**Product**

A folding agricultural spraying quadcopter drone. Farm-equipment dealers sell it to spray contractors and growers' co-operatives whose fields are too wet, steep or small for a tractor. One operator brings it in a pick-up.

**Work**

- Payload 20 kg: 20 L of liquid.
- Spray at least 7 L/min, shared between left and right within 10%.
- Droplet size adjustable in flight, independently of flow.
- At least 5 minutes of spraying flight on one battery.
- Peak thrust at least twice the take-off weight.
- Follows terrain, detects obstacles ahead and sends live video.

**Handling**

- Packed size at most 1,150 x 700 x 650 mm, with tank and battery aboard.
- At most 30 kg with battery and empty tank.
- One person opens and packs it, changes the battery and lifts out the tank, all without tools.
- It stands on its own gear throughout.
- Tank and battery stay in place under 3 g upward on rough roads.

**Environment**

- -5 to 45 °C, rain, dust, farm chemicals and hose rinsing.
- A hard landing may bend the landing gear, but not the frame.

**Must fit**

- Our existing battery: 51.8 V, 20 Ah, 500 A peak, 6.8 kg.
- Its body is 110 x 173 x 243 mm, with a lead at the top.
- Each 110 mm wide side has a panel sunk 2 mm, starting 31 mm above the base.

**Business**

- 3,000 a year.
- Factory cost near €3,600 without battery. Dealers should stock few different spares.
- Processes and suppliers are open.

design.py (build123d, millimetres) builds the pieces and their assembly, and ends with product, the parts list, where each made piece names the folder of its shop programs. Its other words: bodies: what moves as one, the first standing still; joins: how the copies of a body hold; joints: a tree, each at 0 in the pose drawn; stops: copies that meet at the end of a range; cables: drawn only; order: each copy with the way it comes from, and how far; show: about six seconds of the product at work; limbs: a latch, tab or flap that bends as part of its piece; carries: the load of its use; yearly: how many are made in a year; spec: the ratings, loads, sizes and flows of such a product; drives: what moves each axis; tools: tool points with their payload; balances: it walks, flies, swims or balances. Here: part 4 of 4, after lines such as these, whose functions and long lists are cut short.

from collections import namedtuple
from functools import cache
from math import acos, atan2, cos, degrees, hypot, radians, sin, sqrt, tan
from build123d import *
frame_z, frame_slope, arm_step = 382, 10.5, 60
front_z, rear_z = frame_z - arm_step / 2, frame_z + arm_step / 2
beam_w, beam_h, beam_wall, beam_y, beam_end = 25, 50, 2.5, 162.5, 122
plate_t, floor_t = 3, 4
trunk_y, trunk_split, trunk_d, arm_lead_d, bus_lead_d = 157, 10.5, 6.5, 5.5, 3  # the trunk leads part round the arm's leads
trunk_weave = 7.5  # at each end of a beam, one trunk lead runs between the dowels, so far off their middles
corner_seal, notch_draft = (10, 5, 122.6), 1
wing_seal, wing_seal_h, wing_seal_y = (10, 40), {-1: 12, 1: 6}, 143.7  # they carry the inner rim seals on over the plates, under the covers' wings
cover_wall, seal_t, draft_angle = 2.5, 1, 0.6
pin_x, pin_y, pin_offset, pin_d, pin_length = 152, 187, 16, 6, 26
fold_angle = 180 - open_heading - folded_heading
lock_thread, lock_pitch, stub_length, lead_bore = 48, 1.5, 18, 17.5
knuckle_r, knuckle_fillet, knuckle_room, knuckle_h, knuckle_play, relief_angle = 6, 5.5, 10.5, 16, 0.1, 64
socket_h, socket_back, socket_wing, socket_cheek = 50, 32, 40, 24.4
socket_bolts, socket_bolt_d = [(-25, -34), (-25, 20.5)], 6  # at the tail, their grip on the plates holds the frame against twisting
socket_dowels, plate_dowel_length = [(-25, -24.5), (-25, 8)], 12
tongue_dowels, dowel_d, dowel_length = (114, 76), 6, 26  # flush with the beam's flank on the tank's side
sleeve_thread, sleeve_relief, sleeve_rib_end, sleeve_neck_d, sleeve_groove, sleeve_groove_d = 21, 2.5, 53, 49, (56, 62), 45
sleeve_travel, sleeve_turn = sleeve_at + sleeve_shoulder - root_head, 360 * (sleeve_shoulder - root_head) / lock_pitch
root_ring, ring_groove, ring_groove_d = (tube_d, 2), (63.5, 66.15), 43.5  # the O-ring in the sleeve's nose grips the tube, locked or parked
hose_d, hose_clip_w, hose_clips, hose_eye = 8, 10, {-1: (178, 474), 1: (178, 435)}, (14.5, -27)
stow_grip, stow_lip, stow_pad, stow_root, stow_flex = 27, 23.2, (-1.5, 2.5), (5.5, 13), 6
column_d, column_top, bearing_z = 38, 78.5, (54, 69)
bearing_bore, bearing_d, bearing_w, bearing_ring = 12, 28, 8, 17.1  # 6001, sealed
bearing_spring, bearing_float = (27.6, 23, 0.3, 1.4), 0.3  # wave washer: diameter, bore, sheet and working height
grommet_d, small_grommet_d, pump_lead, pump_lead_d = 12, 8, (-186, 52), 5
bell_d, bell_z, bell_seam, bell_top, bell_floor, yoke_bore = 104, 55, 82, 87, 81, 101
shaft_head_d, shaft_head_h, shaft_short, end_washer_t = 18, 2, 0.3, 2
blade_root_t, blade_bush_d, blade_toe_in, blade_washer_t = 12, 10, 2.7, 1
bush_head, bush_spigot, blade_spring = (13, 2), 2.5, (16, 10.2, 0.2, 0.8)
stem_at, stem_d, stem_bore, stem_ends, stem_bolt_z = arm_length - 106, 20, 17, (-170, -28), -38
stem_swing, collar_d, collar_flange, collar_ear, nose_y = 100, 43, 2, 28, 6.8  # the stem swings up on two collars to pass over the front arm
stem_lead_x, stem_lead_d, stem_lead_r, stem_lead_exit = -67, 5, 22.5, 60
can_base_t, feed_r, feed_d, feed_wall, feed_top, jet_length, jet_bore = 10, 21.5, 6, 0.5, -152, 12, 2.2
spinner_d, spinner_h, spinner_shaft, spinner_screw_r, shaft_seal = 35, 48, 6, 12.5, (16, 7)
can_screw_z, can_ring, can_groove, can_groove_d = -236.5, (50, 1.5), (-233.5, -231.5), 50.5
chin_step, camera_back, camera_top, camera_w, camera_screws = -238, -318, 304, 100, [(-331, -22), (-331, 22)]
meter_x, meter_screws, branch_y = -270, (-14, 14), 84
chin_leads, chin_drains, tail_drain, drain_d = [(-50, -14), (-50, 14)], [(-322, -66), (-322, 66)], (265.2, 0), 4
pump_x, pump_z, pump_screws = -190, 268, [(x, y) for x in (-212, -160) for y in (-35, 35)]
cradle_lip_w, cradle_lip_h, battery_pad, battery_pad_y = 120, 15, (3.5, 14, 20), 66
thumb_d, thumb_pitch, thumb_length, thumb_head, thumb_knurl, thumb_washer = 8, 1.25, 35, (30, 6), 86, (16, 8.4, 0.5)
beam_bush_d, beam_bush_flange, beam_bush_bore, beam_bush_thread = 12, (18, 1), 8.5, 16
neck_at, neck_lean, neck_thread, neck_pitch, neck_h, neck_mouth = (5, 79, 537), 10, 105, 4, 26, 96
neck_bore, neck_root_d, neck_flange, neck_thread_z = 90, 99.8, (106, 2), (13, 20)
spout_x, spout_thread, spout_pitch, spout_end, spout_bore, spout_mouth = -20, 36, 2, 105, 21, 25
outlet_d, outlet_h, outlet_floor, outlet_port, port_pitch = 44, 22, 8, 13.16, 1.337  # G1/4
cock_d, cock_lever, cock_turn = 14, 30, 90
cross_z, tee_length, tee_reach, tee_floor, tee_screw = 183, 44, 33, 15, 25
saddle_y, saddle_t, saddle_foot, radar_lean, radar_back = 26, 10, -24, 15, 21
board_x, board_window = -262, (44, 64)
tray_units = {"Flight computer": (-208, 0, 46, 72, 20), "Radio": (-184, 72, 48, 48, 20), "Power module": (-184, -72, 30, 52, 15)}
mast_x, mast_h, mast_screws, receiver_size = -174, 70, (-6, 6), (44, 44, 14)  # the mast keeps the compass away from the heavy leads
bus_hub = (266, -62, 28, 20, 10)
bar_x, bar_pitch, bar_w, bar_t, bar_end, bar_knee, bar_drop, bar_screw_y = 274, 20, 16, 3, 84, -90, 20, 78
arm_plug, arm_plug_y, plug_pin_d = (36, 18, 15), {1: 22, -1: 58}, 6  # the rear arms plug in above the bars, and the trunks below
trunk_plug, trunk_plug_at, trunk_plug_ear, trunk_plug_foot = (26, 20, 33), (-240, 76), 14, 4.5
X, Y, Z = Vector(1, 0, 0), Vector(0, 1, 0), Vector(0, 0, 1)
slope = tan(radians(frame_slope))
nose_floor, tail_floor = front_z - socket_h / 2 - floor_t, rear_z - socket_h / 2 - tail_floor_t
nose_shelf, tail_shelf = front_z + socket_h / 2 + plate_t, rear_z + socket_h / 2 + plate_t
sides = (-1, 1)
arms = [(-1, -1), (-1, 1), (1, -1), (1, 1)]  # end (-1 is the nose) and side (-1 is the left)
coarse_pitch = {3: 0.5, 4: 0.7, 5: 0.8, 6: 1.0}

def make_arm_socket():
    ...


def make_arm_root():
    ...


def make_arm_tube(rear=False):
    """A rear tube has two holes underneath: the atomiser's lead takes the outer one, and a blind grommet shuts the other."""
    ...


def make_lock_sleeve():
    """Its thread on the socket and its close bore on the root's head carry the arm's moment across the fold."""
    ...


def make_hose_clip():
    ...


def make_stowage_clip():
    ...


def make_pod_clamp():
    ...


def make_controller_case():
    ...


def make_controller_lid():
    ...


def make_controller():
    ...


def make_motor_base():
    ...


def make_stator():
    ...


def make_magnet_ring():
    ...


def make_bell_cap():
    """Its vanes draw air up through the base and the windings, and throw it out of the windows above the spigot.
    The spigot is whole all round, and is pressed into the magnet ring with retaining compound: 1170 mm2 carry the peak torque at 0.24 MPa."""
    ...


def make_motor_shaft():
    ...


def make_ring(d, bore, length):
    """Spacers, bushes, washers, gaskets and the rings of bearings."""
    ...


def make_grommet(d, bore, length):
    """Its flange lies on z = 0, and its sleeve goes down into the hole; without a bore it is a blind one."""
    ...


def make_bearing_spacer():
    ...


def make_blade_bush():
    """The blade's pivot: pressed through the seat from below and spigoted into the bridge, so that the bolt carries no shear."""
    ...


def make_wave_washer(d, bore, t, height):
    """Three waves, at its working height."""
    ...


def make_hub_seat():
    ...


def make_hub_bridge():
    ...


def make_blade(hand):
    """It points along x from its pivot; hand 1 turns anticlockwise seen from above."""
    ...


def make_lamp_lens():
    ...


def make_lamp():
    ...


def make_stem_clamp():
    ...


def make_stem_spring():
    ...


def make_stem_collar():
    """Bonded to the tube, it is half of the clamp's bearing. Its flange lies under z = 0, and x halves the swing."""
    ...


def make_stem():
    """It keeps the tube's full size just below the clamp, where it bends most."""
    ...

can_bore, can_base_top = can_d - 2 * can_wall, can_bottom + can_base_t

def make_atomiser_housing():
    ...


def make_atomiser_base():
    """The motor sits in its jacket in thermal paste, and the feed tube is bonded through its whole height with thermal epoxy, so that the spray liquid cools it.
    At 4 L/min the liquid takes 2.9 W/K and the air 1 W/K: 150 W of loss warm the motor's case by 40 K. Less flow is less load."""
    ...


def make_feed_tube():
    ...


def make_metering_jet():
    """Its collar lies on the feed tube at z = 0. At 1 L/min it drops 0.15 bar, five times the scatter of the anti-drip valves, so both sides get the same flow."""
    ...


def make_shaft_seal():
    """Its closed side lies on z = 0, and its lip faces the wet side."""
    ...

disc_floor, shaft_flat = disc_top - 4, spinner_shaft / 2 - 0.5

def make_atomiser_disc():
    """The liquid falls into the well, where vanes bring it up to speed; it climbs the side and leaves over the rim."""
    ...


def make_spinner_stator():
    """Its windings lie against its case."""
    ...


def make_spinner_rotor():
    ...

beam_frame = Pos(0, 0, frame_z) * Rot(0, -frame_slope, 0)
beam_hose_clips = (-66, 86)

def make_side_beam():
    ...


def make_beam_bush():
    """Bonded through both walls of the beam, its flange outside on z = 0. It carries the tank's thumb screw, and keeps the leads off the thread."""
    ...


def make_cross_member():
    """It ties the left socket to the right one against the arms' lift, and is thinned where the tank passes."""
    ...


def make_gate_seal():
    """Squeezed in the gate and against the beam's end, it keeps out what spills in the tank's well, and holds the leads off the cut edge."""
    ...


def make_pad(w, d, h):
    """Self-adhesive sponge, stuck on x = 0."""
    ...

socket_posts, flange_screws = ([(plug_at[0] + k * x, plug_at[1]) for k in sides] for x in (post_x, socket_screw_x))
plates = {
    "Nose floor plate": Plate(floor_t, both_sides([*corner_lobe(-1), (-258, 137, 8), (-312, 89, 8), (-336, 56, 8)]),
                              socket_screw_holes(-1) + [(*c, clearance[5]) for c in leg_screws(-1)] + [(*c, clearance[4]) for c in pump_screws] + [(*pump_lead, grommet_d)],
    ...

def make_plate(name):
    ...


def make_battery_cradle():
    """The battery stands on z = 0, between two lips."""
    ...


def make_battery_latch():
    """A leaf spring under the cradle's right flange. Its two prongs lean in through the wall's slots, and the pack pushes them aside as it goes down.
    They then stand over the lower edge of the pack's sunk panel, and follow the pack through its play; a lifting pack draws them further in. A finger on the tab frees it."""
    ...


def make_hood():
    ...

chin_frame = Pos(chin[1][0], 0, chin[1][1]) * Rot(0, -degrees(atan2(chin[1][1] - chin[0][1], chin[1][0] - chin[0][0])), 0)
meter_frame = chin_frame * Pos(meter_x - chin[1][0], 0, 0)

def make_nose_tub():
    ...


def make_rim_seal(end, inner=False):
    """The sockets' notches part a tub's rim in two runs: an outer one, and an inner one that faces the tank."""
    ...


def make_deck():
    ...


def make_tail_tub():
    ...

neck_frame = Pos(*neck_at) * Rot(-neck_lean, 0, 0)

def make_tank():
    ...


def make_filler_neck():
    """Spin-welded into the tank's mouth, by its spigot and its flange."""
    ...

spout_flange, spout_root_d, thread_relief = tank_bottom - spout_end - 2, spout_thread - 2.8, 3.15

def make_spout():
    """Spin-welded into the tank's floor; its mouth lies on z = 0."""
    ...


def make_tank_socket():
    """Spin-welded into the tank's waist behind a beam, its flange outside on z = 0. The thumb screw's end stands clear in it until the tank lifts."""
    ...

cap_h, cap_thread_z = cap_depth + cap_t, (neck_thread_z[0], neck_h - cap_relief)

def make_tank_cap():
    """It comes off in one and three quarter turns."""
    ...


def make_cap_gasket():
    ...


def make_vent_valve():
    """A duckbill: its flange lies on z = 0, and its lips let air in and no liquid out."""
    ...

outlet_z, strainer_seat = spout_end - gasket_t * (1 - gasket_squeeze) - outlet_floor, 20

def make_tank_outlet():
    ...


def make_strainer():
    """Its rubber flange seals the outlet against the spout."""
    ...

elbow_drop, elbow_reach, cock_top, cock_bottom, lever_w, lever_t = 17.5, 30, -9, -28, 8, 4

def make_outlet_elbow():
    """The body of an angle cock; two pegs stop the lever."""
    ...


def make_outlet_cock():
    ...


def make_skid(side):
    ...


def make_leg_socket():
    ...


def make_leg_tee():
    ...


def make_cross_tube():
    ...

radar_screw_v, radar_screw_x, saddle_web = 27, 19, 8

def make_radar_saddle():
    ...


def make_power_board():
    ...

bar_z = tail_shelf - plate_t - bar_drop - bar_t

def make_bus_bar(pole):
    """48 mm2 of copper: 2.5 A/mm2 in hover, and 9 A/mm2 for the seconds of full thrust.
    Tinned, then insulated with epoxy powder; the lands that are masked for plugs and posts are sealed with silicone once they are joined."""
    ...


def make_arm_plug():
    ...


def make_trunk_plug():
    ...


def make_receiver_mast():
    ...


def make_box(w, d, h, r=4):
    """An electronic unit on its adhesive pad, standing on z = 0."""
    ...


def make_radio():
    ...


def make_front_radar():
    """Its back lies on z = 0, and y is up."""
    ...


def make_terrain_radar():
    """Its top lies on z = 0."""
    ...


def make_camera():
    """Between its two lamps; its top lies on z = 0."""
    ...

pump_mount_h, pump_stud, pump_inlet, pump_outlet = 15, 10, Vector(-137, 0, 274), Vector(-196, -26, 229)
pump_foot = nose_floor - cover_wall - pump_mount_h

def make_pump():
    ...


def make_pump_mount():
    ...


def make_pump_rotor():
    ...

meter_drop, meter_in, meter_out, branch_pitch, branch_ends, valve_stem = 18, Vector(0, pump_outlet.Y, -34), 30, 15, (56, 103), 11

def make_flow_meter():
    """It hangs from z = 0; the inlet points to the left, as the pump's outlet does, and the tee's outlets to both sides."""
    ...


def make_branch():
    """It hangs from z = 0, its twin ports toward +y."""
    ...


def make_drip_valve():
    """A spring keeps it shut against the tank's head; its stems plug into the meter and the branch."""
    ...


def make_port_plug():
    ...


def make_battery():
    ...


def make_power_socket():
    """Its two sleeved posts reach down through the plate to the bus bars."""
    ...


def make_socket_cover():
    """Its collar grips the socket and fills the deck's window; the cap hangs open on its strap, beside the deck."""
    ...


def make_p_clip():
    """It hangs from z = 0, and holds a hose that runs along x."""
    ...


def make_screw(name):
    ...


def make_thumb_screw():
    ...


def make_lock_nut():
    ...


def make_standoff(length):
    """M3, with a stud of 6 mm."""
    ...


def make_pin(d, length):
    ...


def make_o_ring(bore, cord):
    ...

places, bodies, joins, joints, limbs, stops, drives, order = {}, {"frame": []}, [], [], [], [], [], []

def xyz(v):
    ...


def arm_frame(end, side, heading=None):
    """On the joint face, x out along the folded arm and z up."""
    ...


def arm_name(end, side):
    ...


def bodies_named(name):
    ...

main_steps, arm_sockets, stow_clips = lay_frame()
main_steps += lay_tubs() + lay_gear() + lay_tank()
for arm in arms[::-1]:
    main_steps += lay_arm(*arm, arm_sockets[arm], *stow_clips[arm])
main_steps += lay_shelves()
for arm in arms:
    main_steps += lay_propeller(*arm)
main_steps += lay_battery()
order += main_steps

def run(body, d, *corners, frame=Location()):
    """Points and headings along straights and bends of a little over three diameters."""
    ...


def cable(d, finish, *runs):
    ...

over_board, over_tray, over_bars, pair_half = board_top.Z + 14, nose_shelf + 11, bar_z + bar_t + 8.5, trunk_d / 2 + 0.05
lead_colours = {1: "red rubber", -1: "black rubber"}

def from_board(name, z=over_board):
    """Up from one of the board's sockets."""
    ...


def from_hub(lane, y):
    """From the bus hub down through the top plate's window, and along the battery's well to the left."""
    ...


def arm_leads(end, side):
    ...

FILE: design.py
def trunk_leads():
    """Each front arm's plus and minus lie together in its own beam, so that they make no loop round the compass; they part only round the beam's bush and its outer dowels."""
    leads, (plug_x, plug_y) = [], trunk_plug_at
    for side in sides:
        for k in sides:
            under, low = bar_z - arm_plug[2] / 2 + k * pair_half, nose_floor + floor_t + 9.5 + k * pair_half
            middle = [(x, trunk_y, frame_z + x * slope + k * half) for x, half in ((35, pair_half), (8, trunk_split), (-8, trunk_split), (-35, pair_half))]
            weave = [(k * x, trunk_y, frame_z + k * (arm_step / 2 + dz)) for x, dz in zip(tongue_dowels, (trunk_weave, -trunk_weave))]
            corners = [(bar_x, arm_plug_y[-1] + arm_plug[1] / 2, under), (bar_x, 113, under), (205, 113, under), (165, 124, rear_z + k * trunk_split), (128, trunk_y, rear_z + k * trunk_split),
                       *(weave + middle if k > 0 else middle + weave[::-1]),
                       (-128, trunk_y, front_z + k * trunk_split), (-160, 128, front_z + k * trunk_split),
                       (-196, 95, low), (-216, plug_y, low), (plug_x + trunk_plug[0] / 2, plug_y, low)]
            leads.append(cable(trunk_d, lead_colours[k], run("frame", trunk_d, *((x, side * y, z) for x, y, z in corners))))
    ends = [[(end * x, -y, frame_z + end * dz) for x, y, dz in ((134, trunk_y - 0.5, 28.8), (66, trunk_y, 14), (40, 164.5, 7.5))] for end in (1, -1)]
    link = [*from_hub(15.2, 99.7), (170, -106, rear_z + 19), (134, -138, rear_z + 19), *ends[0], (0, -164.5, frame_z + trunk_split), *ends[1][::-1], (-134, -138, over_board), (-172, -104, over_board), (board_x + 4, -104, over_board),
            (board_x + 4, -48, over_board), *from_board("link")[::-1]]
    return [*leads, cable(bus_lead_d, "grey rubber", run("frame", bus_lead_d, *link))]

def nose_leads():
    def face(unit, dx, dy):
        x, y, w, d, _ = tray_units[unit]
        return Vector(x + dx * w / 2, y + dy * d / 2, over_tray)
    def through_chin(k):
        return [(chin_frame * Pos(*chin_leads[k], z)).position for z in ((-12, -28)[k], 30)]
    module, radio, computer, feed = face("Power module", -1, 0), face("Radio", -1, 0), face("Flight computer", -1, 0), from_board("feed", over_tray)
    tap, receiver = Vector(trunk_plug_at[0] - 7, -trunk_plug_at[1], nose_floor + floor_t + trunk_plug[2]), Vector(mast_x, -19, nose_shelf + mast_h)
    thick = [[*feed, (tap.X, tap.Y, over_tray), tap], [*from_board("module", over_tray), (-238, module.Y + 20, over_tray), module + Y * 20], [*from_board("computer", over_tray), computer]]
    arch, dip = nose_shelf + 17, nose_floor + 27
    pump = [*from_board("pump", arch), (-226, 60, arch), (-226, 60, dip), (*pump_lead, dip), (*pump_lead, pump_z + 25.6)]
    thin = [[face("Power module", 1, 0), (-152, module.Y, over_tray), (-148, radio.Y, over_tray), face("Radio", 1, 0)],
            [face("Radio", 0, -1) - X * 14, face("Flight computer", 0, 1) + X * 10],
            [receiver, (receiver.X, receiver.Y, over_tray), face("Flight computer", 1, 0) + Y * receiver.Y]]
    for name, start in (("camera", [(camera_screws[0][0], 0, camera_top), (camera_screws[0][0], 0, camera_top + 11), (-299, -22, camera_top + 11)]),
                        ("front radar", [(-278, chin_leads[0][1], 240.9), (-278, chin_leads[0][1], 248), *through_chin(0)]),
                        ("terrain radar", [(-236, chin_leads[1][1], cross_z + saddle_foot), (-236, chin_leads[1][1], 247), *through_chin(1)]),
                        ("flow meter", [(meter_x - 4, 0, 281), (meter_x - 4, 0, 296), (-298, 22, 322)])):
        socket, above = from_board(name)
        thin.append([*start, (-299, above.Y, over_board), above, socket])
    return [*(cable(3.3, "black rubber", run("frame", 3.3, *corners)) for corners in thick), cable(pump_lead_d, "black rubber", run("frame", pump_lead_d, *pump)),
            *(cable(3, "grey rubber", run("frame", 3, *corners)) for corners in thin)]


def hoses():
    def on(frame, *local):
        return (frame * Pos(*local)).position
    elbow = Vector(spout_x - elbow_reach, 0, outlet_z - elbow_drop)
    inlet = on(meter_frame, *meter_in)
    lines = [cable(12, "clear", run("frame", 12, elbow, (pump_inlet.X + 8, 0, elbow.Z), pump_inlet - Z * 40, pump_inlet)),
             cable(10, "clear", run("frame", 10, pump_outlet, pump_outlet - Y * 42, inlet - Y * 42, inlet))]
    for side in sides:
        port, lane = on(meter_frame, branch_pitch / 2, side * (branch_ends[1] + 3), -meter_drop), side * (beam_y + 9)
        eyes = [on(beam_frame, x, lane, -beam_h / 2 - hose_d / 2 - 1.4) for x in (-98, beam_hose_clips[-1] + 12)]
        t, z = side * hose_eye[0], hose_eye[1]
        lines.append(cable(hose_d, "black plastic", run("frame", hose_d, port, (port.X, side * 160, port.Z), (-160, lane, 296), *eyes, eyes[1] + (20, -side * 2, 0)),
                           run(f"{arm_name(1, side)} arm", hose_d, (35, -side * 14, -35.5), (70, -side * 10, -35.5), (128, t, -35.5), (158, t, z), (hose_clips[1][1] + 8, t, z), frame=arm_frame(1, side)),
                           run(f"{arm_name(1, side)} stem", hose_d, (stem_at + 46, side * 30, -60), (stem_at + 46, side * 30, -84), (stem_at, side * feed_r, -120), (stem_at, side * feed_r, feed_top + jet_length), frame=arm_frame(1, side))))
    return lines


def copies(name, piece):
    return [place * piece for place in places[name]]


def made(material, finish, **more):
    return {"material": material, "finish": finish, **more}


def bought(name, material, finish, grams, **more):
    return {"bought": name, "material": material, "finish": finish, "grams": grams, **more}


def thread(d, start, way, length, pitch=None, male=False):
    return {"male": male, "d": d, "pitch": pitch or coarse_pitch[d], "from": xyz(start), "to": xyz(Vector(start) + Vector(way) * length)}


def standoff_threads(length):
    return [thread(3, (0, 0, -0.75), -Z, 5.25, male=True), thread(3, (0, 0, length), -Z, 6)]


# The aircraft shakes: every machine screw that has no lock nut goes in with thread-locking compound.
screws = {"Plate screw": f"ISO7380 M{socket_bolt_d}x12", "Tail plate screw": f"ISO7380 M{socket_bolt_d}x16", "Beam screw": "ISO7380 M6x12", "Member screw": "ISO7380 M4x25", "Leg screw": "ISO7380 M5x12", "End screw": "ISO7380 M5x10", "Blade bolt": "ISO7380 M6x12",
          "Rear leg screw": "ISO7380 M5x16", "Unit screw": "ISO7380 M4x8", "Pump screw": "ISO7380 M4x10", "Cradle screw": "ISO7380 M4x20", "Cross bolt": "ISO4762 M4x35", "Radar screw": "ISO4762 M4x16",
          "Pinch screw": "ISO4762 M4x14", "Terminal screw": "ISO7380 M5x12", "Hub screw": "ISO4762 M4x30", "Stem clamp screw": "ISO4762 M4x30", "Case screw": "ISO10642 M4x10", "Motor screw": "ISO4762 M4x35",
          "Lid screw": "ISO10642 M3x12", "Small screw": "ISO7380 M3x8", "Standoff screw": "ISO7380 M3x6", "Disc screw": "ISO7380 M3x6", "Atomiser motor screw": "ISO10642 M3x16", "Set screw": "ISO4026 M4x8",
          "Clip screw": "ISO7380 M3x8", "Small fixing screw": "TAPPING 3.5x9.5", "Hose clip screw": "TAPPING 2.9x13"}

if __name__ == "__main__":
    assembly = Compound(children=[
        *copies("Side beam", make_side_beam()),  # Side beam
        *copies("Beam bush", make_beam_bush()),  # Beam bush
        *copies("Tank screw", make_thumb_screw()),  # Tank screw
        *copies("Tank screw washer", make_ring(*thumb_washer)),  # Tank screw washer
        *copies("Arm socket", make_arm_socket()),  # Arm socket
        *copies("Cross member", make_cross_member()),  # Cross member
        *copies("Gate seal", make_gate_seal()),  # Gate seal
        *copies("Corner seal", make_pad(*corner_seal[:2], socket_h)),  # Corner seal
        *copies("Beam dowel", make_pin(dowel_d, dowel_length)),  # Beam dowel
        *copies("Plate dowel", make_pin(dowel_d, plate_dowel_length)),  # Plate dowel
        *copies("Nose floor plate", make_plate("Nose floor plate")),  # Nose floor plate
        *copies("Electronics tray", make_plate("Electronics tray")),  # Electronics tray
        *copies("Tail floor plate", make_plate("Tail floor plate")),  # Tail floor plate
        *copies("Tail top plate", make_plate("Tail top plate")),  # Tail top plate
        *copies("Battery cradle", make_battery_cradle()),  # Battery cradle
        *copies("Battery latch", make_battery_latch()),  # Battery latch
        *copies("Battery pad", make_pad(*battery_pad)),  # Battery pad
        *copies("Stowage clip", make_stowage_clip()),  # Stowage clip
        *copies("Hood", make_hood()),  # Hood
        *copies("Nose tub", make_nose_tub()),  # Nose tub
        *copies("Deck", make_deck()),  # Deck
        *copies("Tail tub", make_tail_tub()),  # Tail tub
        *copies("Nose seal", make_rim_seal(-1)),  # Nose seal
        *copies("Nose inner seal", make_rim_seal(-1, inner=True)),  # Nose inner seal
        *copies("Tail seal", make_rim_seal(1)),  # Tail seal
        *copies("Tail inner seal", make_rim_seal(1, inner=True)),  # Tail inner seal
        *copies("Hood wing seal", make_pad(*wing_seal, wing_seal_h[-1])),  # Hood wing seal
        *copies("Deck wing seal", make_pad(*wing_seal, wing_seal_h[1])),  # Deck wing seal
        *copies("Left skid", make_skid(-1)),  # Left skid
        *copies("Right skid", make_skid(1)),  # Right skid
        *copies("Leg socket", make_leg_socket()),  # Leg socket
        *copies("Leg tee", make_leg_tee()),  # Leg tee
        *copies("Cross tube", make_cross_tube()),  # Cross tube
        *copies("Radar saddle", make_radar_saddle()),  # Radar saddle
        *copies("Arm root", make_arm_root()),  # Arm root
        *copies("Root seal", make_o_ring(*root_ring)),  # Root seal
        *copies("Hinge pin", make_pin(pin_d, pin_length)),  # Hinge pin
        *copies("Root pin", make_pin(3, 5)),  # Root pin
        *copies("Front arm tube", make_arm_tube()),  # Front arm tube
        *copies("Rear arm tube", make_arm_tube(rear=True)),  # Rear arm tube
        *copies("Lock sleeve", make_lock_sleeve()),  # Lock sleeve
        *copies("Hose clip", make_hose_clip()),  # Hose clip
        *copies("Pod clamp", make_pod_clamp()),  # Pod clamp
        *copies("Lamp lens", make_lamp_lens()),  # Lamp lens
        *copies("Lamp", make_lamp()),  # Lamp
        *copies("Controller case", make_controller_case()),  # Controller case
        *copies("Controller", make_controller()),  # Controller
        *copies("Controller lid", make_controller_lid()),  # Controller lid
        *copies("Motor base", make_motor_base()),  # Motor base
        *copies("Stator", make_stator()),  # Stator
        *copies("Bearing outer ring", make_ring(bearing_d, bearing_ring + 0.1, bearing_w)),  # Bearing outer ring
        *copies("Bearing inner ring", make_ring(bearing_ring, bearing_bore, bearing_w)),  # Bearing inner ring
        *copies("Bearing spacer", make_bearing_spacer()),  # Bearing spacer
        *copies("Bearing spring", make_wave_washer(*bearing_spring)),  # Bearing spring
        *copies("Shaft spacer", make_ring(16, bearing_bore + 0.1, bell_floor - bearing_z[1] - bearing_w)),  # Shaft spacer
        *copies("Inner spacer", make_ring(16, bearing_bore + 0.1, bearing_z[1] - bearing_z[0] - bearing_w)),  # Inner spacer
        *copies("End washer", make_ring(15, 5.3, end_washer_t)),  # End washer
        *copies("Motor shaft", make_motor_shaft()),  # Motor shaft
        *copies("Bell cap", make_bell_cap()),  # Bell cap
        *copies("Magnet ring", make_magnet_ring()),  # Magnet ring
        *copies("Hub seat", make_hub_seat()),  # Hub seat
        *copies("Hub bridge", make_hub_bridge()),  # Hub bridge
        *copies("Blade bush", make_blade_bush()),  # Blade bush
        *copies("Friction washer", make_ring(28, blade_bush_d + 0.2, blade_washer_t)),  # Friction washer
        *copies("Blade spring", make_wave_washer(*blade_spring)),  # Blade spring
        *copies("Clockwise blade", make_blade(-1)),  # Clockwise blade
        *copies("Anticlockwise blade", make_blade(1)),  # Anticlockwise blade
        *copies("Stem clamp", make_stem_clamp()),  # Stem clamp
        *copies("Stem collar", make_stem_collar()),  # Stem collar
        *copies("Stem spring", make_stem_spring()),  # Stem spring
        *copies("Stem", make_stem()),  # Stem
        *copies("Atomiser housing", make_atomiser_housing()),  # Atomiser housing
        *copies("Atomiser base", make_atomiser_base()),  # Atomiser base
        *copies("Feed tube", make_feed_tube()),  # Feed tube
        *copies("Metering jet", make_metering_jet()),  # Metering jet
        *copies("Shaft seal", make_shaft_seal()),  # Shaft seal
        *copies("Base seal", make_o_ring(*can_ring)),  # Base seal
        *copies("Disc washer", make_ring(7, 3.2, 0.5)),  # Disc washer
        *copies("Atomiser stator", make_spinner_stator()),  # Atomiser stator
        *copies("Atomiser rotor", make_spinner_rotor()),  # Atomiser rotor
        *copies("Atomiser disc", make_atomiser_disc()),  # Atomiser disc
        *copies("Tank", make_tank()),  # Tank
        *copies("Filler neck", make_filler_neck()),  # Filler neck
        *copies("Spout", make_spout()),  # Spout
        *copies("Tank socket", make_tank_socket()),  # Tank socket
        *copies("Tank cap", make_tank_cap()),  # Tank cap
        *copies("Cap gasket", make_cap_gasket()),  # Cap gasket
        *copies("Vent valve", make_vent_valve()),  # Vent valve
        *copies("Strainer", make_strainer()),  # Strainer
        *copies("Tank outlet", make_tank_outlet()),  # Tank outlet
        *copies("Outlet elbow", make_outlet_elbow()),  # Outlet elbow
        *copies("Outlet cock", make_outlet_cock()),  # Outlet cock
        *copies("Pump", make_pump()),  # Pump
        *copies("Pump rotor", make_pump_rotor()),  # Pump rotor
        *copies("Pump mount", make_pump_mount()),  # Pump mount
        *copies("Flow meter", make_flow_meter()),  # Flow meter
        *copies("Anti-drip valve", make_drip_valve()),  # Anti-drip valve
        *copies("Branch fitting", make_branch()),  # Branch fitting
        *copies("Branch collar", make_ring(13, hose_d + 0.2, 3)),  # Branch collar
        *copies("Port plug", make_port_plug()),  # Port plug
        *copies("Socket grommet", make_grommet(lead_bore, 15, 8)),  # Socket grommet
        *copies("Lead grommet", make_grommet(small_grommet_d, 3, 3)),  # Lead grommet
        *copies("Stem lead grommet", make_grommet(small_grommet_d, stem_lead_d, 3)),  # Stem lead grommet
        *copies("Blind grommet", make_grommet(small_grommet_d, 0, 3)),  # Blind grommet
        *copies("Pump lead grommet", make_grommet(grommet_d, pump_lead_d, floor_t + cover_wall + 0.5)),  # Pump lead grommet
        *copies("Socket cover", make_socket_cover()),  # Socket cover
        *copies("P-clip", make_p_clip()),  # P-clip
        *copies("Battery", make_battery()),  # Battery
        *copies("Power socket", make_power_socket()),  # Power socket
        *copies("Power board", make_power_board()),  # Power board
        *copies("Plus bar", make_bus_bar(-1)),  # Plus bar
        *copies("Minus bar", make_bus_bar(1)),  # Minus bar
        *copies("Bar standoff", make_standoff(bar_drop)),  # Bar standoff
        *copies("Arm plug", make_arm_plug()),  # Arm plug
        *copies("Trunk plug", make_trunk_plug()),  # Trunk plug
        *copies("Flight computer", make_box(*tray_units["Flight computer"][2:])),  # Flight computer
        *copies("Bus hub", make_box(*bus_hub[2:])),  # Bus hub
        *copies("Radio", make_radio()),  # Radio
        *copies("Power module", make_box(*tray_units["Power module"][2:])),  # Power module
        *copies("Receiver mast", make_receiver_mast()),  # Receiver mast
        *copies("Satellite receiver", make_box(*receiver_size, 16)),  # Satellite receiver
        *copies("Camera", make_camera()),  # Camera
        *copies("Front radar", make_front_radar()),  # Front radar
        *copies("Terrain radar", make_terrain_radar()),  # Terrain radar
        *copies("Standoff 20", make_standoff(20)),  # Standoff 20
        *copies("Standoff 40", make_standoff(40)),  # Standoff 40
        *copies("Standoff 50", make_standoff(50)),  # Standoff 50
        *copies("Standoff 60", make_standoff(60)),  # Standoff 60
        *copies("Lock nut", make_lock_nut()),  # Lock nut
        *copies("Plate screw", make_screw(screws["Plate screw"])),  # Plate screw
        *copies("Tail plate screw", make_screw(screws["Tail plate screw"])),  # Tail plate screw
        *copies("Beam screw", make_screw(screws["Beam screw"])),  # Beam screw
        *copies("Member screw", make_screw(screws["Member screw"])),  # Member screw
        *copies("Leg screw", make_screw(screws["Leg screw"])),  # Leg screw
        *copies("Rear leg screw", make_screw(screws["Rear leg screw"])),  # Rear leg screw
        *copies("End screw", make_screw(screws["End screw"])),  # End screw
        *copies("Blade bolt", make_screw(screws["Blade bolt"])),  # Blade bolt
        *copies("Unit screw", make_screw(screws["Unit screw"])),  # Unit screw
        *copies("Pump screw", make_screw(screws["Pump screw"])),  # Pump screw
        *copies("Cradle screw", make_screw(screws["Cradle screw"])),  # Cradle screw
        *copies("Cross bolt", make_screw(screws["Cross bolt"])),  # Cross bolt
        *copies("Radar screw", make_screw(screws["Radar screw"])),  # Radar screw
        *copies("Pinch screw", make_screw(screws["Pinch screw"])),  # Pinch screw
        *copies("Stem clamp screw", make_screw(screws["Stem clamp screw"])),  # Stem clamp screw
        *copies("Terminal screw", make_screw(screws["Terminal screw"])),  # Terminal screw
        *copies("Hub screw", make_screw(screws["Hub screw"])),  # Hub screw
        *copies("Case screw", make_screw(screws["Case screw"])),  # Case screw
        *copies("Motor screw", make_screw(screws["Motor screw"])),  # Motor screw
        *copies("Lid screw", make_screw(screws["Lid screw"])),  # Lid screw
        *copies("Small screw", make_screw(screws["Small screw"])),  # Small screw
        *copies("Standoff screw", make_screw(screws["Standoff screw"])),  # Standoff screw
        *copies("Disc screw", make_screw(screws["Disc screw"])),  # Disc screw
        *copies("Atomiser motor screw", make_screw(screws["Atomiser motor screw"])),  # Atomiser motor screw
        *copies("Set screw", make_screw(screws["Set screw"])),  # Set screw
        *copies("Clip screw", make_screw(screws["Clip screw"])),  # Clip screw
        *copies("Small fixing screw", make_screw(screws["Small fixing screw"])),  # Small fixing screw
        *copies("Hose clip screw", make_screw(screws["Hose clip screw"])),  # Hose clip screw
    ])

alloy, strong_alloy, sheet_alloy, die_alloy, nylon = "aluminium 6061-T6", "aluminium 7075-T6", "aluminium 5052-H32", "aluminium A380", "PA6-GF30"
black, black_paint, anodised, yellow, yellow_paint, white = "#1c1c1e plastic", "#1c1c1e paint", "#1c1c1e anodised", "#f4e61c plastic", "#f0e22c paint", "#f0f0f2 plastic"
made_pieces = {
    **{name: made(alloy, anodised) for name in ("Side beam", "Cross tube", "Radar saddle", "Stem", "Atomiser base")},
    **{name: made(alloy, black_paint) for name in ("Left skid", "Right skid")},
    "Arm socket": made(strong_alloy, anodised, threads=[thread(lock_thread, (knuckle_r, 0, 0), -X, stub_length + knuckle_r - 2.5, lock_pitch, male=True)]),
    "Lock sleeve": made(alloy, "#2c2c2f anodised", threads=[thread(lock_thread, (0, 0, 0.3), Z, sleeve_thread - 0.3, lock_pitch)]),
    "Plus bar": made("copper", "#c0281e paint"), "Minus bar": made("copper", black_paint),
    "Battery cradle": made(sheet_alloy, "#38383c paint"),
    "Battery latch": made("stainless spring steel 301", "stainless steel"),
    "Beam bush": made("stainless steel 303", "stainless steel", threads=[thread(thumb_d, (0, 0, -beam_w), Z, beam_bush_thread, thumb_pitch)]),
    **{name: made("ASA", yellow) for name in ("Hood", "Deck")},
    **{name: made("ASA", "#252527 plastic") for name in ("Nose tub", "Tail tub")},
    **{name: made(nylon, black) for name in ("Leg tee", "Stowage clip", "Hose clip", "Stem collar", "Atomiser housing", "Atomiser disc")},
    **{name: made(die_alloy, black_paint) for name in ("Leg socket", "Stem clamp")},
    **{name: made(die_alloy, yellow_paint) for name in ("Controller case", "Controller lid")},
    **{name: made(alloy, yellow_paint) for name in ("Pod clamp", "Motor base", "Bell cap")},
    **{name: made(strong_alloy, anodised) for name in ("Arm root", "Cross member", *plates, "Hub seat", "Hub bridge")},
    **{name: made("stainless steel 303", "stainless steel") for name in ("Motor shaft", "Blade bush")},
    "Bearing spacer": made(alloy, "aluminium"),
    "Feed tube": made("stainless steel 316", "stainless steel"),
    "Lamp lens": made("PC", "#3fae4f plastic"),
    **{name: made("HDPE", white) for name in ("Tank", "Tank socket")},
    "Filler neck": made("HDPE", white, threads=[thread(neck_thread, (0, 0, neck_thread_z[0]), Z, neck_thread_z[1] - neck_thread_z[0], neck_pitch, male=True)]),
    "Spout": made("HDPE", white, threads=[thread(spout_thread, (0, 0, 1.3), Z, spout_flange - thread_relief - 1.3, spout_pitch, male=True)]),
    "Tank cap": made("PP", black, threads=[thread(neck_thread, (0, 0, cap_thread_z[0]), Z, cap_thread_z[1] - cap_thread_z[0], neck_pitch)]),
    **{name: made("rubber EPDM", "black rubber") for name in ("Cap gasket", "Gate seal")},
    "Tank outlet": made("acetal (POM)", black, threads=[thread(spout_thread, (0, 0, outlet_h), -Z, outlet_h - outlet_floor - thread_relief, spout_pitch), thread(outlet_port, (0, 0, 0), Z, outlet_floor, port_pitch)]),
    "Power board": made("FR4", "green plastic"),
}
motor, spinner, pump_unit, branch_unit = ("frameless brushless outrunner motor 9620, 100 KV, 14S, 70 A, 150 A peak, with three sleeved phase pins", "brushless inrunner motor 3548 for a cooling jacket, 400 KV, 14S, 600 W, with built-in driver",
                                          "brushless motor with diaphragm pump head, 8 L/min at 3.5 bar, 14S, 3 A, CAN, IP67, with built-in driver and push-in ports", "push-in Y fitting 8 mm with foot")
cock_unit = "angle ball valve G1/4 with lever, push-in 12 mm tube, 10 bar"
bought_pieces = {
    **{name: {"bought": size, "finish": "stainless steel" if name in ("Blade bolt", "Terminal screw") else "blackened steel"} for name, size in screws.items()},
    "Lock nut": {"bought": "ISO10511 M4"}, "Disc washer": {"bought": "ISO7089 M3"}, "Root pin": {"bought": "ISO2338 3x5", "finish": "stainless steel"},
    "Bearing outer ring": {"bought": "BEARING 6001"}, "Bearing inner ring": {"bought": "BEARING 6001"},
    "Tank screw": bought("knurled thumb screw DIN 653 M8 x 35, low, head 30 x 6, stainless, blackened", "stainless steel 303", "blackened steel", 44.6, threads=[thread(thumb_d, (0, 0, 0), -Z, thumb_length, thumb_pitch, male=True)]),
    "Tank screw washer": {"bought": "DIN137 M8", "finish": "stainless steel"},
    "Base seal": {"bought": "ORING 50x1.5"}, "Root seal": {"bought": "ORING 40x2"},
    **{f"Standoff {h}": bought(f"male-female hexagon standoff M3 x {h} + 6, 5.5 across flats, brass", "brass", "brass", round(0.22 * h, 2), threads=standoff_threads(h)) for h in (20, 40, 50, 60)},
    "Bar standoff": bought(f"male-female insulating hexagon standoff M3 x {bar_drop} + 6, 5.5 across flats, polyamide", "PA6", black, 0.6, threads=standoff_threads(bar_drop)),
    **{name: bought("hardened dowel pin 6 m6 x 26, stainless steel C1, ISO 8734", "hardened stainless steel", "stainless steel", 5.7) for name in ("Hinge pin", "Beam dowel")},
    "Plate dowel": bought("hardened dowel pin 6 m6 x 12, stainless steel C1, ISO 8734", "hardened stainless steel", "stainless steel", 2.6),
    "Stem spring": bought("stack of 11 disc springs DIN 2093 A, 8 x 4.2 x 0.4, 210 N, stainless, in series", "stainless spring steel 301", "blackened steel", 1.25, flexible=True),
    "Blade spring": bought("wave spring washer 10 x 16 x 0.2, for 10 mm shaft, 30 N", "spring steel", "bright steel", 0.187, flexible=True),
    "Bearing spring": bought("wave spring washer for bearing 6001, 27.6 x 23 x 0.3, 40 N", "spring steel", "bright steel", 0.431, flexible=True),
    "Shaft seal": bought("rotary shaft seal 6 x 16 x 7, FKM with PTFE lip, for dry running to 20 m/s", "rubber FKM", "black rubber", 2.7),
    "Metering jet": bought("hose barb 5 mm with 2.2 mm metering orifice", "stainless steel 316", "stainless steel", 1.6),
    "Shaft spacer": bought("spacer ring 12 x 16 x 4", "stainless steel", "stainless steel", 2.7),
    "Inner spacer": bought("spacer ring 12 x 16 x 7", "stainless steel", "stainless steel", 4.7),
    "End washer": bought("heavy washer DIN 7349 5.3 x 15 x 2", "stainless steel", "stainless steel", 2.4),
    "Friction washer": bought("PTFE washer 10 x 28 x 1", "PTFE", black, 1.2),
    **{f"{end} arm tube": bought("carbon fibre tube 40 x 36 x 620, cut and drilled to order", "carbon fibre", "#141416 plastic", 228) for end in ("Front", "Rear")},
    **{f"{way} blade": bought(f"folding propeller blade, carbon-filled nylon, 490 mm, {way.lower()}", "carbon fibre", "#38383b plastic", 135) for way in ("Clockwise", "Anticlockwise")},
    "Stator": bought(motor, "steel", "copper", 560), "Magnet ring": bought(motor, "steel", yellow_paint, 176),
    "Controller": bought("potted motor controller 110 A, 150 A peak, 65 V, CAN, IP67, with flying leads, sealed phase sockets and fused 12 V lamp and 52 V 15 A accessory outputs", "aluminium", black, 130),
    "Lamp": bought("potted LED navigation lamp 12 V 3 W", "aluminium", "white plastic", 6),
    "Atomiser stator": bought(spinner, "steel", "aluminium", 130, threads=[thread(3, (0, k * spinner_screw_r, can_base_top), Z, 7) for k in sides]),
    "Atomiser rotor": bought(spinner, "steel", "bright steel", 55, threads=[thread(3, (0, 0, disc_floor - 2), Z, 8)]),
    "Pump": bought(pump_unit, "PA6", "#303033 plastic", 330, threads=[thread(4, (x, y, pump_foot), -Z, pump_stud + 1) for x, y in pump_screws]),
    "Pump rotor": bought(pump_unit, "steel", black_paint, 90),
    "Pump mount": bought("rubber buffer mount 15 x 15 M4, stud 10 mm and tapped hole", "zinc steel", "black rubber", 7.6, threads=[thread(4, (0, 0, 0), -Z, pump_stud, male=True), thread(4, (0, 0, pump_mount_h), -Z, 4)]),
    "Flow meter": bought("turbine flow meter 0.5 to 10 L/min, 5 V, with tee outlet", "PA6", black, 45, threads=[thread(4, (0, y, 0), -Z, 8) for y in meter_screws]),
    "Branch fitting": bought(branch_unit, "PBT", black, 14, threads=[thread(4, (0, 0, 0), -Z, 8)]), "Branch collar": bought(branch_unit, "acetal", "#2030e0 plastic", 0.4),
    "Anti-drip valve": bought("in-line spring check valve, 8 mm stems, opens at 0.3 bar, FKM seat", "PP", black, 6),
    "Vent valve": bought("snap-in duckbill vent valve for a 6 mm hole", "rubber EPDM", "black rubber", 0.3),
    "Arm plug": bought("keyed two-pole right-angle plug with solder socket, 150 A, insulated, IP67", "PA6", black, 28),
    "Trunk plug": bought("keyed two-pole right-angle plug with flanged cable socket and fused 10 A tap, 150 A, insulated, IP67", "PA6", black, 40),
    "Port plug": bought("push-in plug 8 mm", "PBT", "#2030e0 plastic", 1.2),
    "Socket grommet": bought("flanged rubber cable bush for a 17.5 mm hole, bore 15, 8 long", "rubber EPDM", "black rubber", 0.8),
    "Lead grommet": bought("flanged rubber cable bush for an 8 mm hole, bore 3, 3 long", "rubber EPDM", "black rubber", 0.3),
    "Stem lead grommet": bought("flanged rubber cable bush for an 8 mm hole, bore 5, 3 long", "rubber EPDM", "black rubber", 0.2),
    "Blind grommet": bought("blind rubber grommet for an 8 mm hole, 3 long", "rubber EPDM", "black rubber", 0.3),
    "Pump lead grommet": bought("flanged rubber cable bush for a 12 mm hole, bore 5, 7 long", "rubber EPDM", "black rubber", 0.9),
    "Socket cover": bought("tethered rubber dust cap for the battery socket", "rubber EPDM", "black rubber", 4),
    "P-clip": bought("nylon P-clip for 8 mm hose", "PA6", black, 0.6),
    "Strainer": bought("tank strainer, 50 mesh stainless, in a moulded EPDM cage with sealing flange", "rubber EPDM", "black rubber", 5),
    "Outlet elbow": bought(cock_unit, "PP", black, 16, threads=[thread(outlet_port, (0, 0, 0), Z, 7, port_pitch, male=True)]), "Outlet cock": bought(cock_unit, "PP", black, 4),
    **{f"{end} seal": bought("self-adhesive EPDM sponge tape 2.5 x 1.5", "foam", "black rubber", 1) for end in ("Nose", "Nose inner", "Tail", "Tail inner")},
    **{f"{cover} wing seal": bought(f"self-adhesive EPDM sponge strip {wing_seal[0]} x {h} x {wing_seal[1]}", "foam", "black rubber", round(0.06 * h, 2)) for cover, h in zip(("Hood", "Deck"), wing_seal_h.values())},
    "Corner seal": bought("self-adhesive EPDM sponge strip 10 x 5 x 50", "foam", "black rubber", 0.4),
    "Battery pad": bought("self-adhesive EPDM sponge pad 14 x 20 x 3.5", "foam", "black rubber", 0.2),
    "Battery": bought("smart lithium battery 14S 51.8 V 20 Ah 25 C with protection, thermistor, switch, 25 mm2 leads and anti-spark plug", "ABS", "#303033 plastic", 6800),
    "Power socket": bought("keyed anti-spark battery socket 250 A, 500 A peak, flanged, with two M5 terminal posts", "PA6", black, 85, threads=[thread(5, (x, y, bar_z + bar_t), Z, 11) for x, y in socket_posts]),
    "Flight computer": bought("flight computer with gyroscopes and accelerometers, 5 V 5 W, IP67, on adhesive pad", "aluminium", black_paint, 90),

    "Bus hub": bought("CAN bus hub, 3 ports, with terminator, IP67, on adhesive pad", "ABS", black, 8),
    "Radio": bought("2.4 GHz control and video radio 12 V 6 W, finned, with built-in antennas, IP67, on adhesive pad", "aluminium", black_paint, 70),
    "Power module": bought("fused DC converter 14S to 12 V 5 A and 5 V 3 A, IP67, on adhesive pad", "aluminium", black_paint, 45),
    "Satellite receiver": bought("satellite receiver with antenna and compass, 5 V, IP67, on adhesive pad", "ABS", black, 35),
    "Receiver mast": bought("antenna mast 70 mm with foot, polyamide", "PA6", black, 9, threads=[thread(3, (0, y, 0), Z, 6) for y in mast_screws]),
    "Camera": bought("camera 1920 x 1080 with two lamps, 12 V 10 W, IP67", "aluminium", "#3a3a3d paint", 110, threads=[thread(4, (x, y, 0), -Z, 9) for x, y in camera_screws]),
    "Front radar": bought("obstacle radar 24 GHz, 12 V 2 W, CAN, IP67", "ABS", black, 100, threads=[thread(4, (k * saddle_y, 7, 0), Z, 10) for k in sides]),
    "Terrain radar": bought("terrain radar 24 GHz, 12 V 2 W, CAN, IP67", "ABS", black, 110, threads=[thread(4, (radar_screw_x, k * saddle_y, 0), -Z, 10) for k in sides]),
}


def each(part, value, ends=sides):
    return {f"{arm_name(end, side)} {part}": value for end, side in arms if end in ends}


def fingers(angle):
    return {limb["name"]: angle for limb in limbs if limb["of"] in bodies_named("Stowage clip")}


def spread(end, side):
    return {f"{arm_name(end, side)} blade {label}": 90 + blade_toe_in for label in "ab"}


def unfold(side):
    """The arms cross as they fold: the front one opens first, and the rear one passes over it with its stem swung up."""
    front, rear = (arm_name(end, side) for end in sides)
    return [{"move": {f"{front} fold": fold_angle / 2}, "seconds": 0.35}, {"move": {**spread(-1, side), f"{rear} stem": stem_swing}, "seconds": 0.35},
            {"move": {f"{front} fold": fold_angle}, "seconds": 0.3}, {"move": {f"{rear} fold": fold_angle}, "seconds": 0.6}]


product = {
    "name": "Folding agricultural spraying quadcopter, 20 L",
    "yearly": 3000,
    "pieces": {**{name: {"folder": name.lower().replace(" ", "_"), **piece} for name, piece in made_pieces.items()}, **bought_pieces},
    "bodies": bodies,
    "joins": joins,
    "joints": joints,
    "limbs": limbs,
    "stops": stops,
    "drives": drives,
    "tools": [{"on": "Tank-1", "at": [0, 0, 330], "payload_kg": 20}],
    "balances": True,
    # Rail 51.8 V (58.8 V full), 120 A in loaded hover, and 470 A at most for seconds: battery, its plug, the 500 A anti-spark socket, and two insulated bus bars on the socket's posts.
    #   The battery's own protection is the rail's fuse.
    # Each rotor: a 150 A plug on the bars, two 5.5 mm leads (110 A peak) and a 3 mm CAN lead through the fold, potted controller, three phase pins, stator. No brake or encoder.
    #   A front arm's pair comes through its own beam as two 6.5 mm trunk leads, to a 150 A plug in the nose. The contacts snap out of the plugs, to pass the arm's socket.
    # Each lamp (12 V, 0.25 A) and each atomiser (51.8 V, 12 A) hangs on its arm's controller by a two-core or three-core lead.
    # The lacquered power board takes 4.5 A (7.5 A peak) from the left trunk plug's fused tap, by a 15 A plug. It feeds the pump (3 A, 6 A peak, four cores with CAN, 10 A plug, 8 A fuse)
    #   and the power module (four cores, 5 A plug, 3 A fuse). Each pin-out has a plug of its own kind; only the five CAN plugs, which are wired alike, fit each other's sockets.
    # Rails 12 V 5 A and 5 V 3 A: power module. It supplies the radio by a lead of its own, and, back through the board, the flight computer, camera, both radars and flow meter.
    # Signals: a twelve-core lead (CAN, video, flow, and 1.2 A of 5 V on three 1 A contacts with four returns) joins board and flight computer, which has six-core leads to the radio and to the satellite receiver with the compass.
    #   CAN runs from the board to the front controllers, pump and radars, and by a lead in the left beam to the bus hub and the rear controllers; board and hub end it with 120 ohms.
    # Liquid: strainer, cock, 12 mm hose, pump, a loop of 10 mm hose, flow meter, and on each side an anti-drip valve and an 8 x 5 hose, which is stretched over the metering jet's barb.
    # Stop: the disarm command halts all drives, and the battery's switch or its plug cuts the rail.
    "cables": [*(lead for arm in arms for lead in arm_leads(*arm)), *trunk_leads(), *nose_leads(), *hoses()],
    "order": order,
    # One side is unfolded after the other here; the skids' toes keep the weight over them in any order, even without the battery.
    "show": [{"move": fingers(stow_flex), "seconds": 0.1}, *unfold(-1), *unfold(1),
             {"move": {**each("lock.slide", sleeve_travel), **each("lock.turn", sleeve_turn), **fingers(0), **each("stem", 0, [1]), **spread(1, -1), **spread(1, 1)}, "seconds": 0.7}, {"light": True, "seconds": 0.1},
             {"move": {**each("rotor", 1080), **each("atomiser", 2160, [1]), "pump": 1080}, "seconds": 2.5, "steady": True}],
    "carries": [{"on": ["Tank-1"], "newtons": 200}],
    "spec": {"size": [1010, 610, 575], "grams": 24800, "volts": 51.8,
             "flows": [{"of": "water", "bar": 0.05, "in": xyz((neck_frame * Pos(0, 0, neck_h / 2)).position), "out": [spout_x - elbow_reach + 3, 0, outlet_z - elbow_drop],
                        "open": {"cock": 0}, "shut": {"cock": cock_turn}, "bore": 8}]},
}
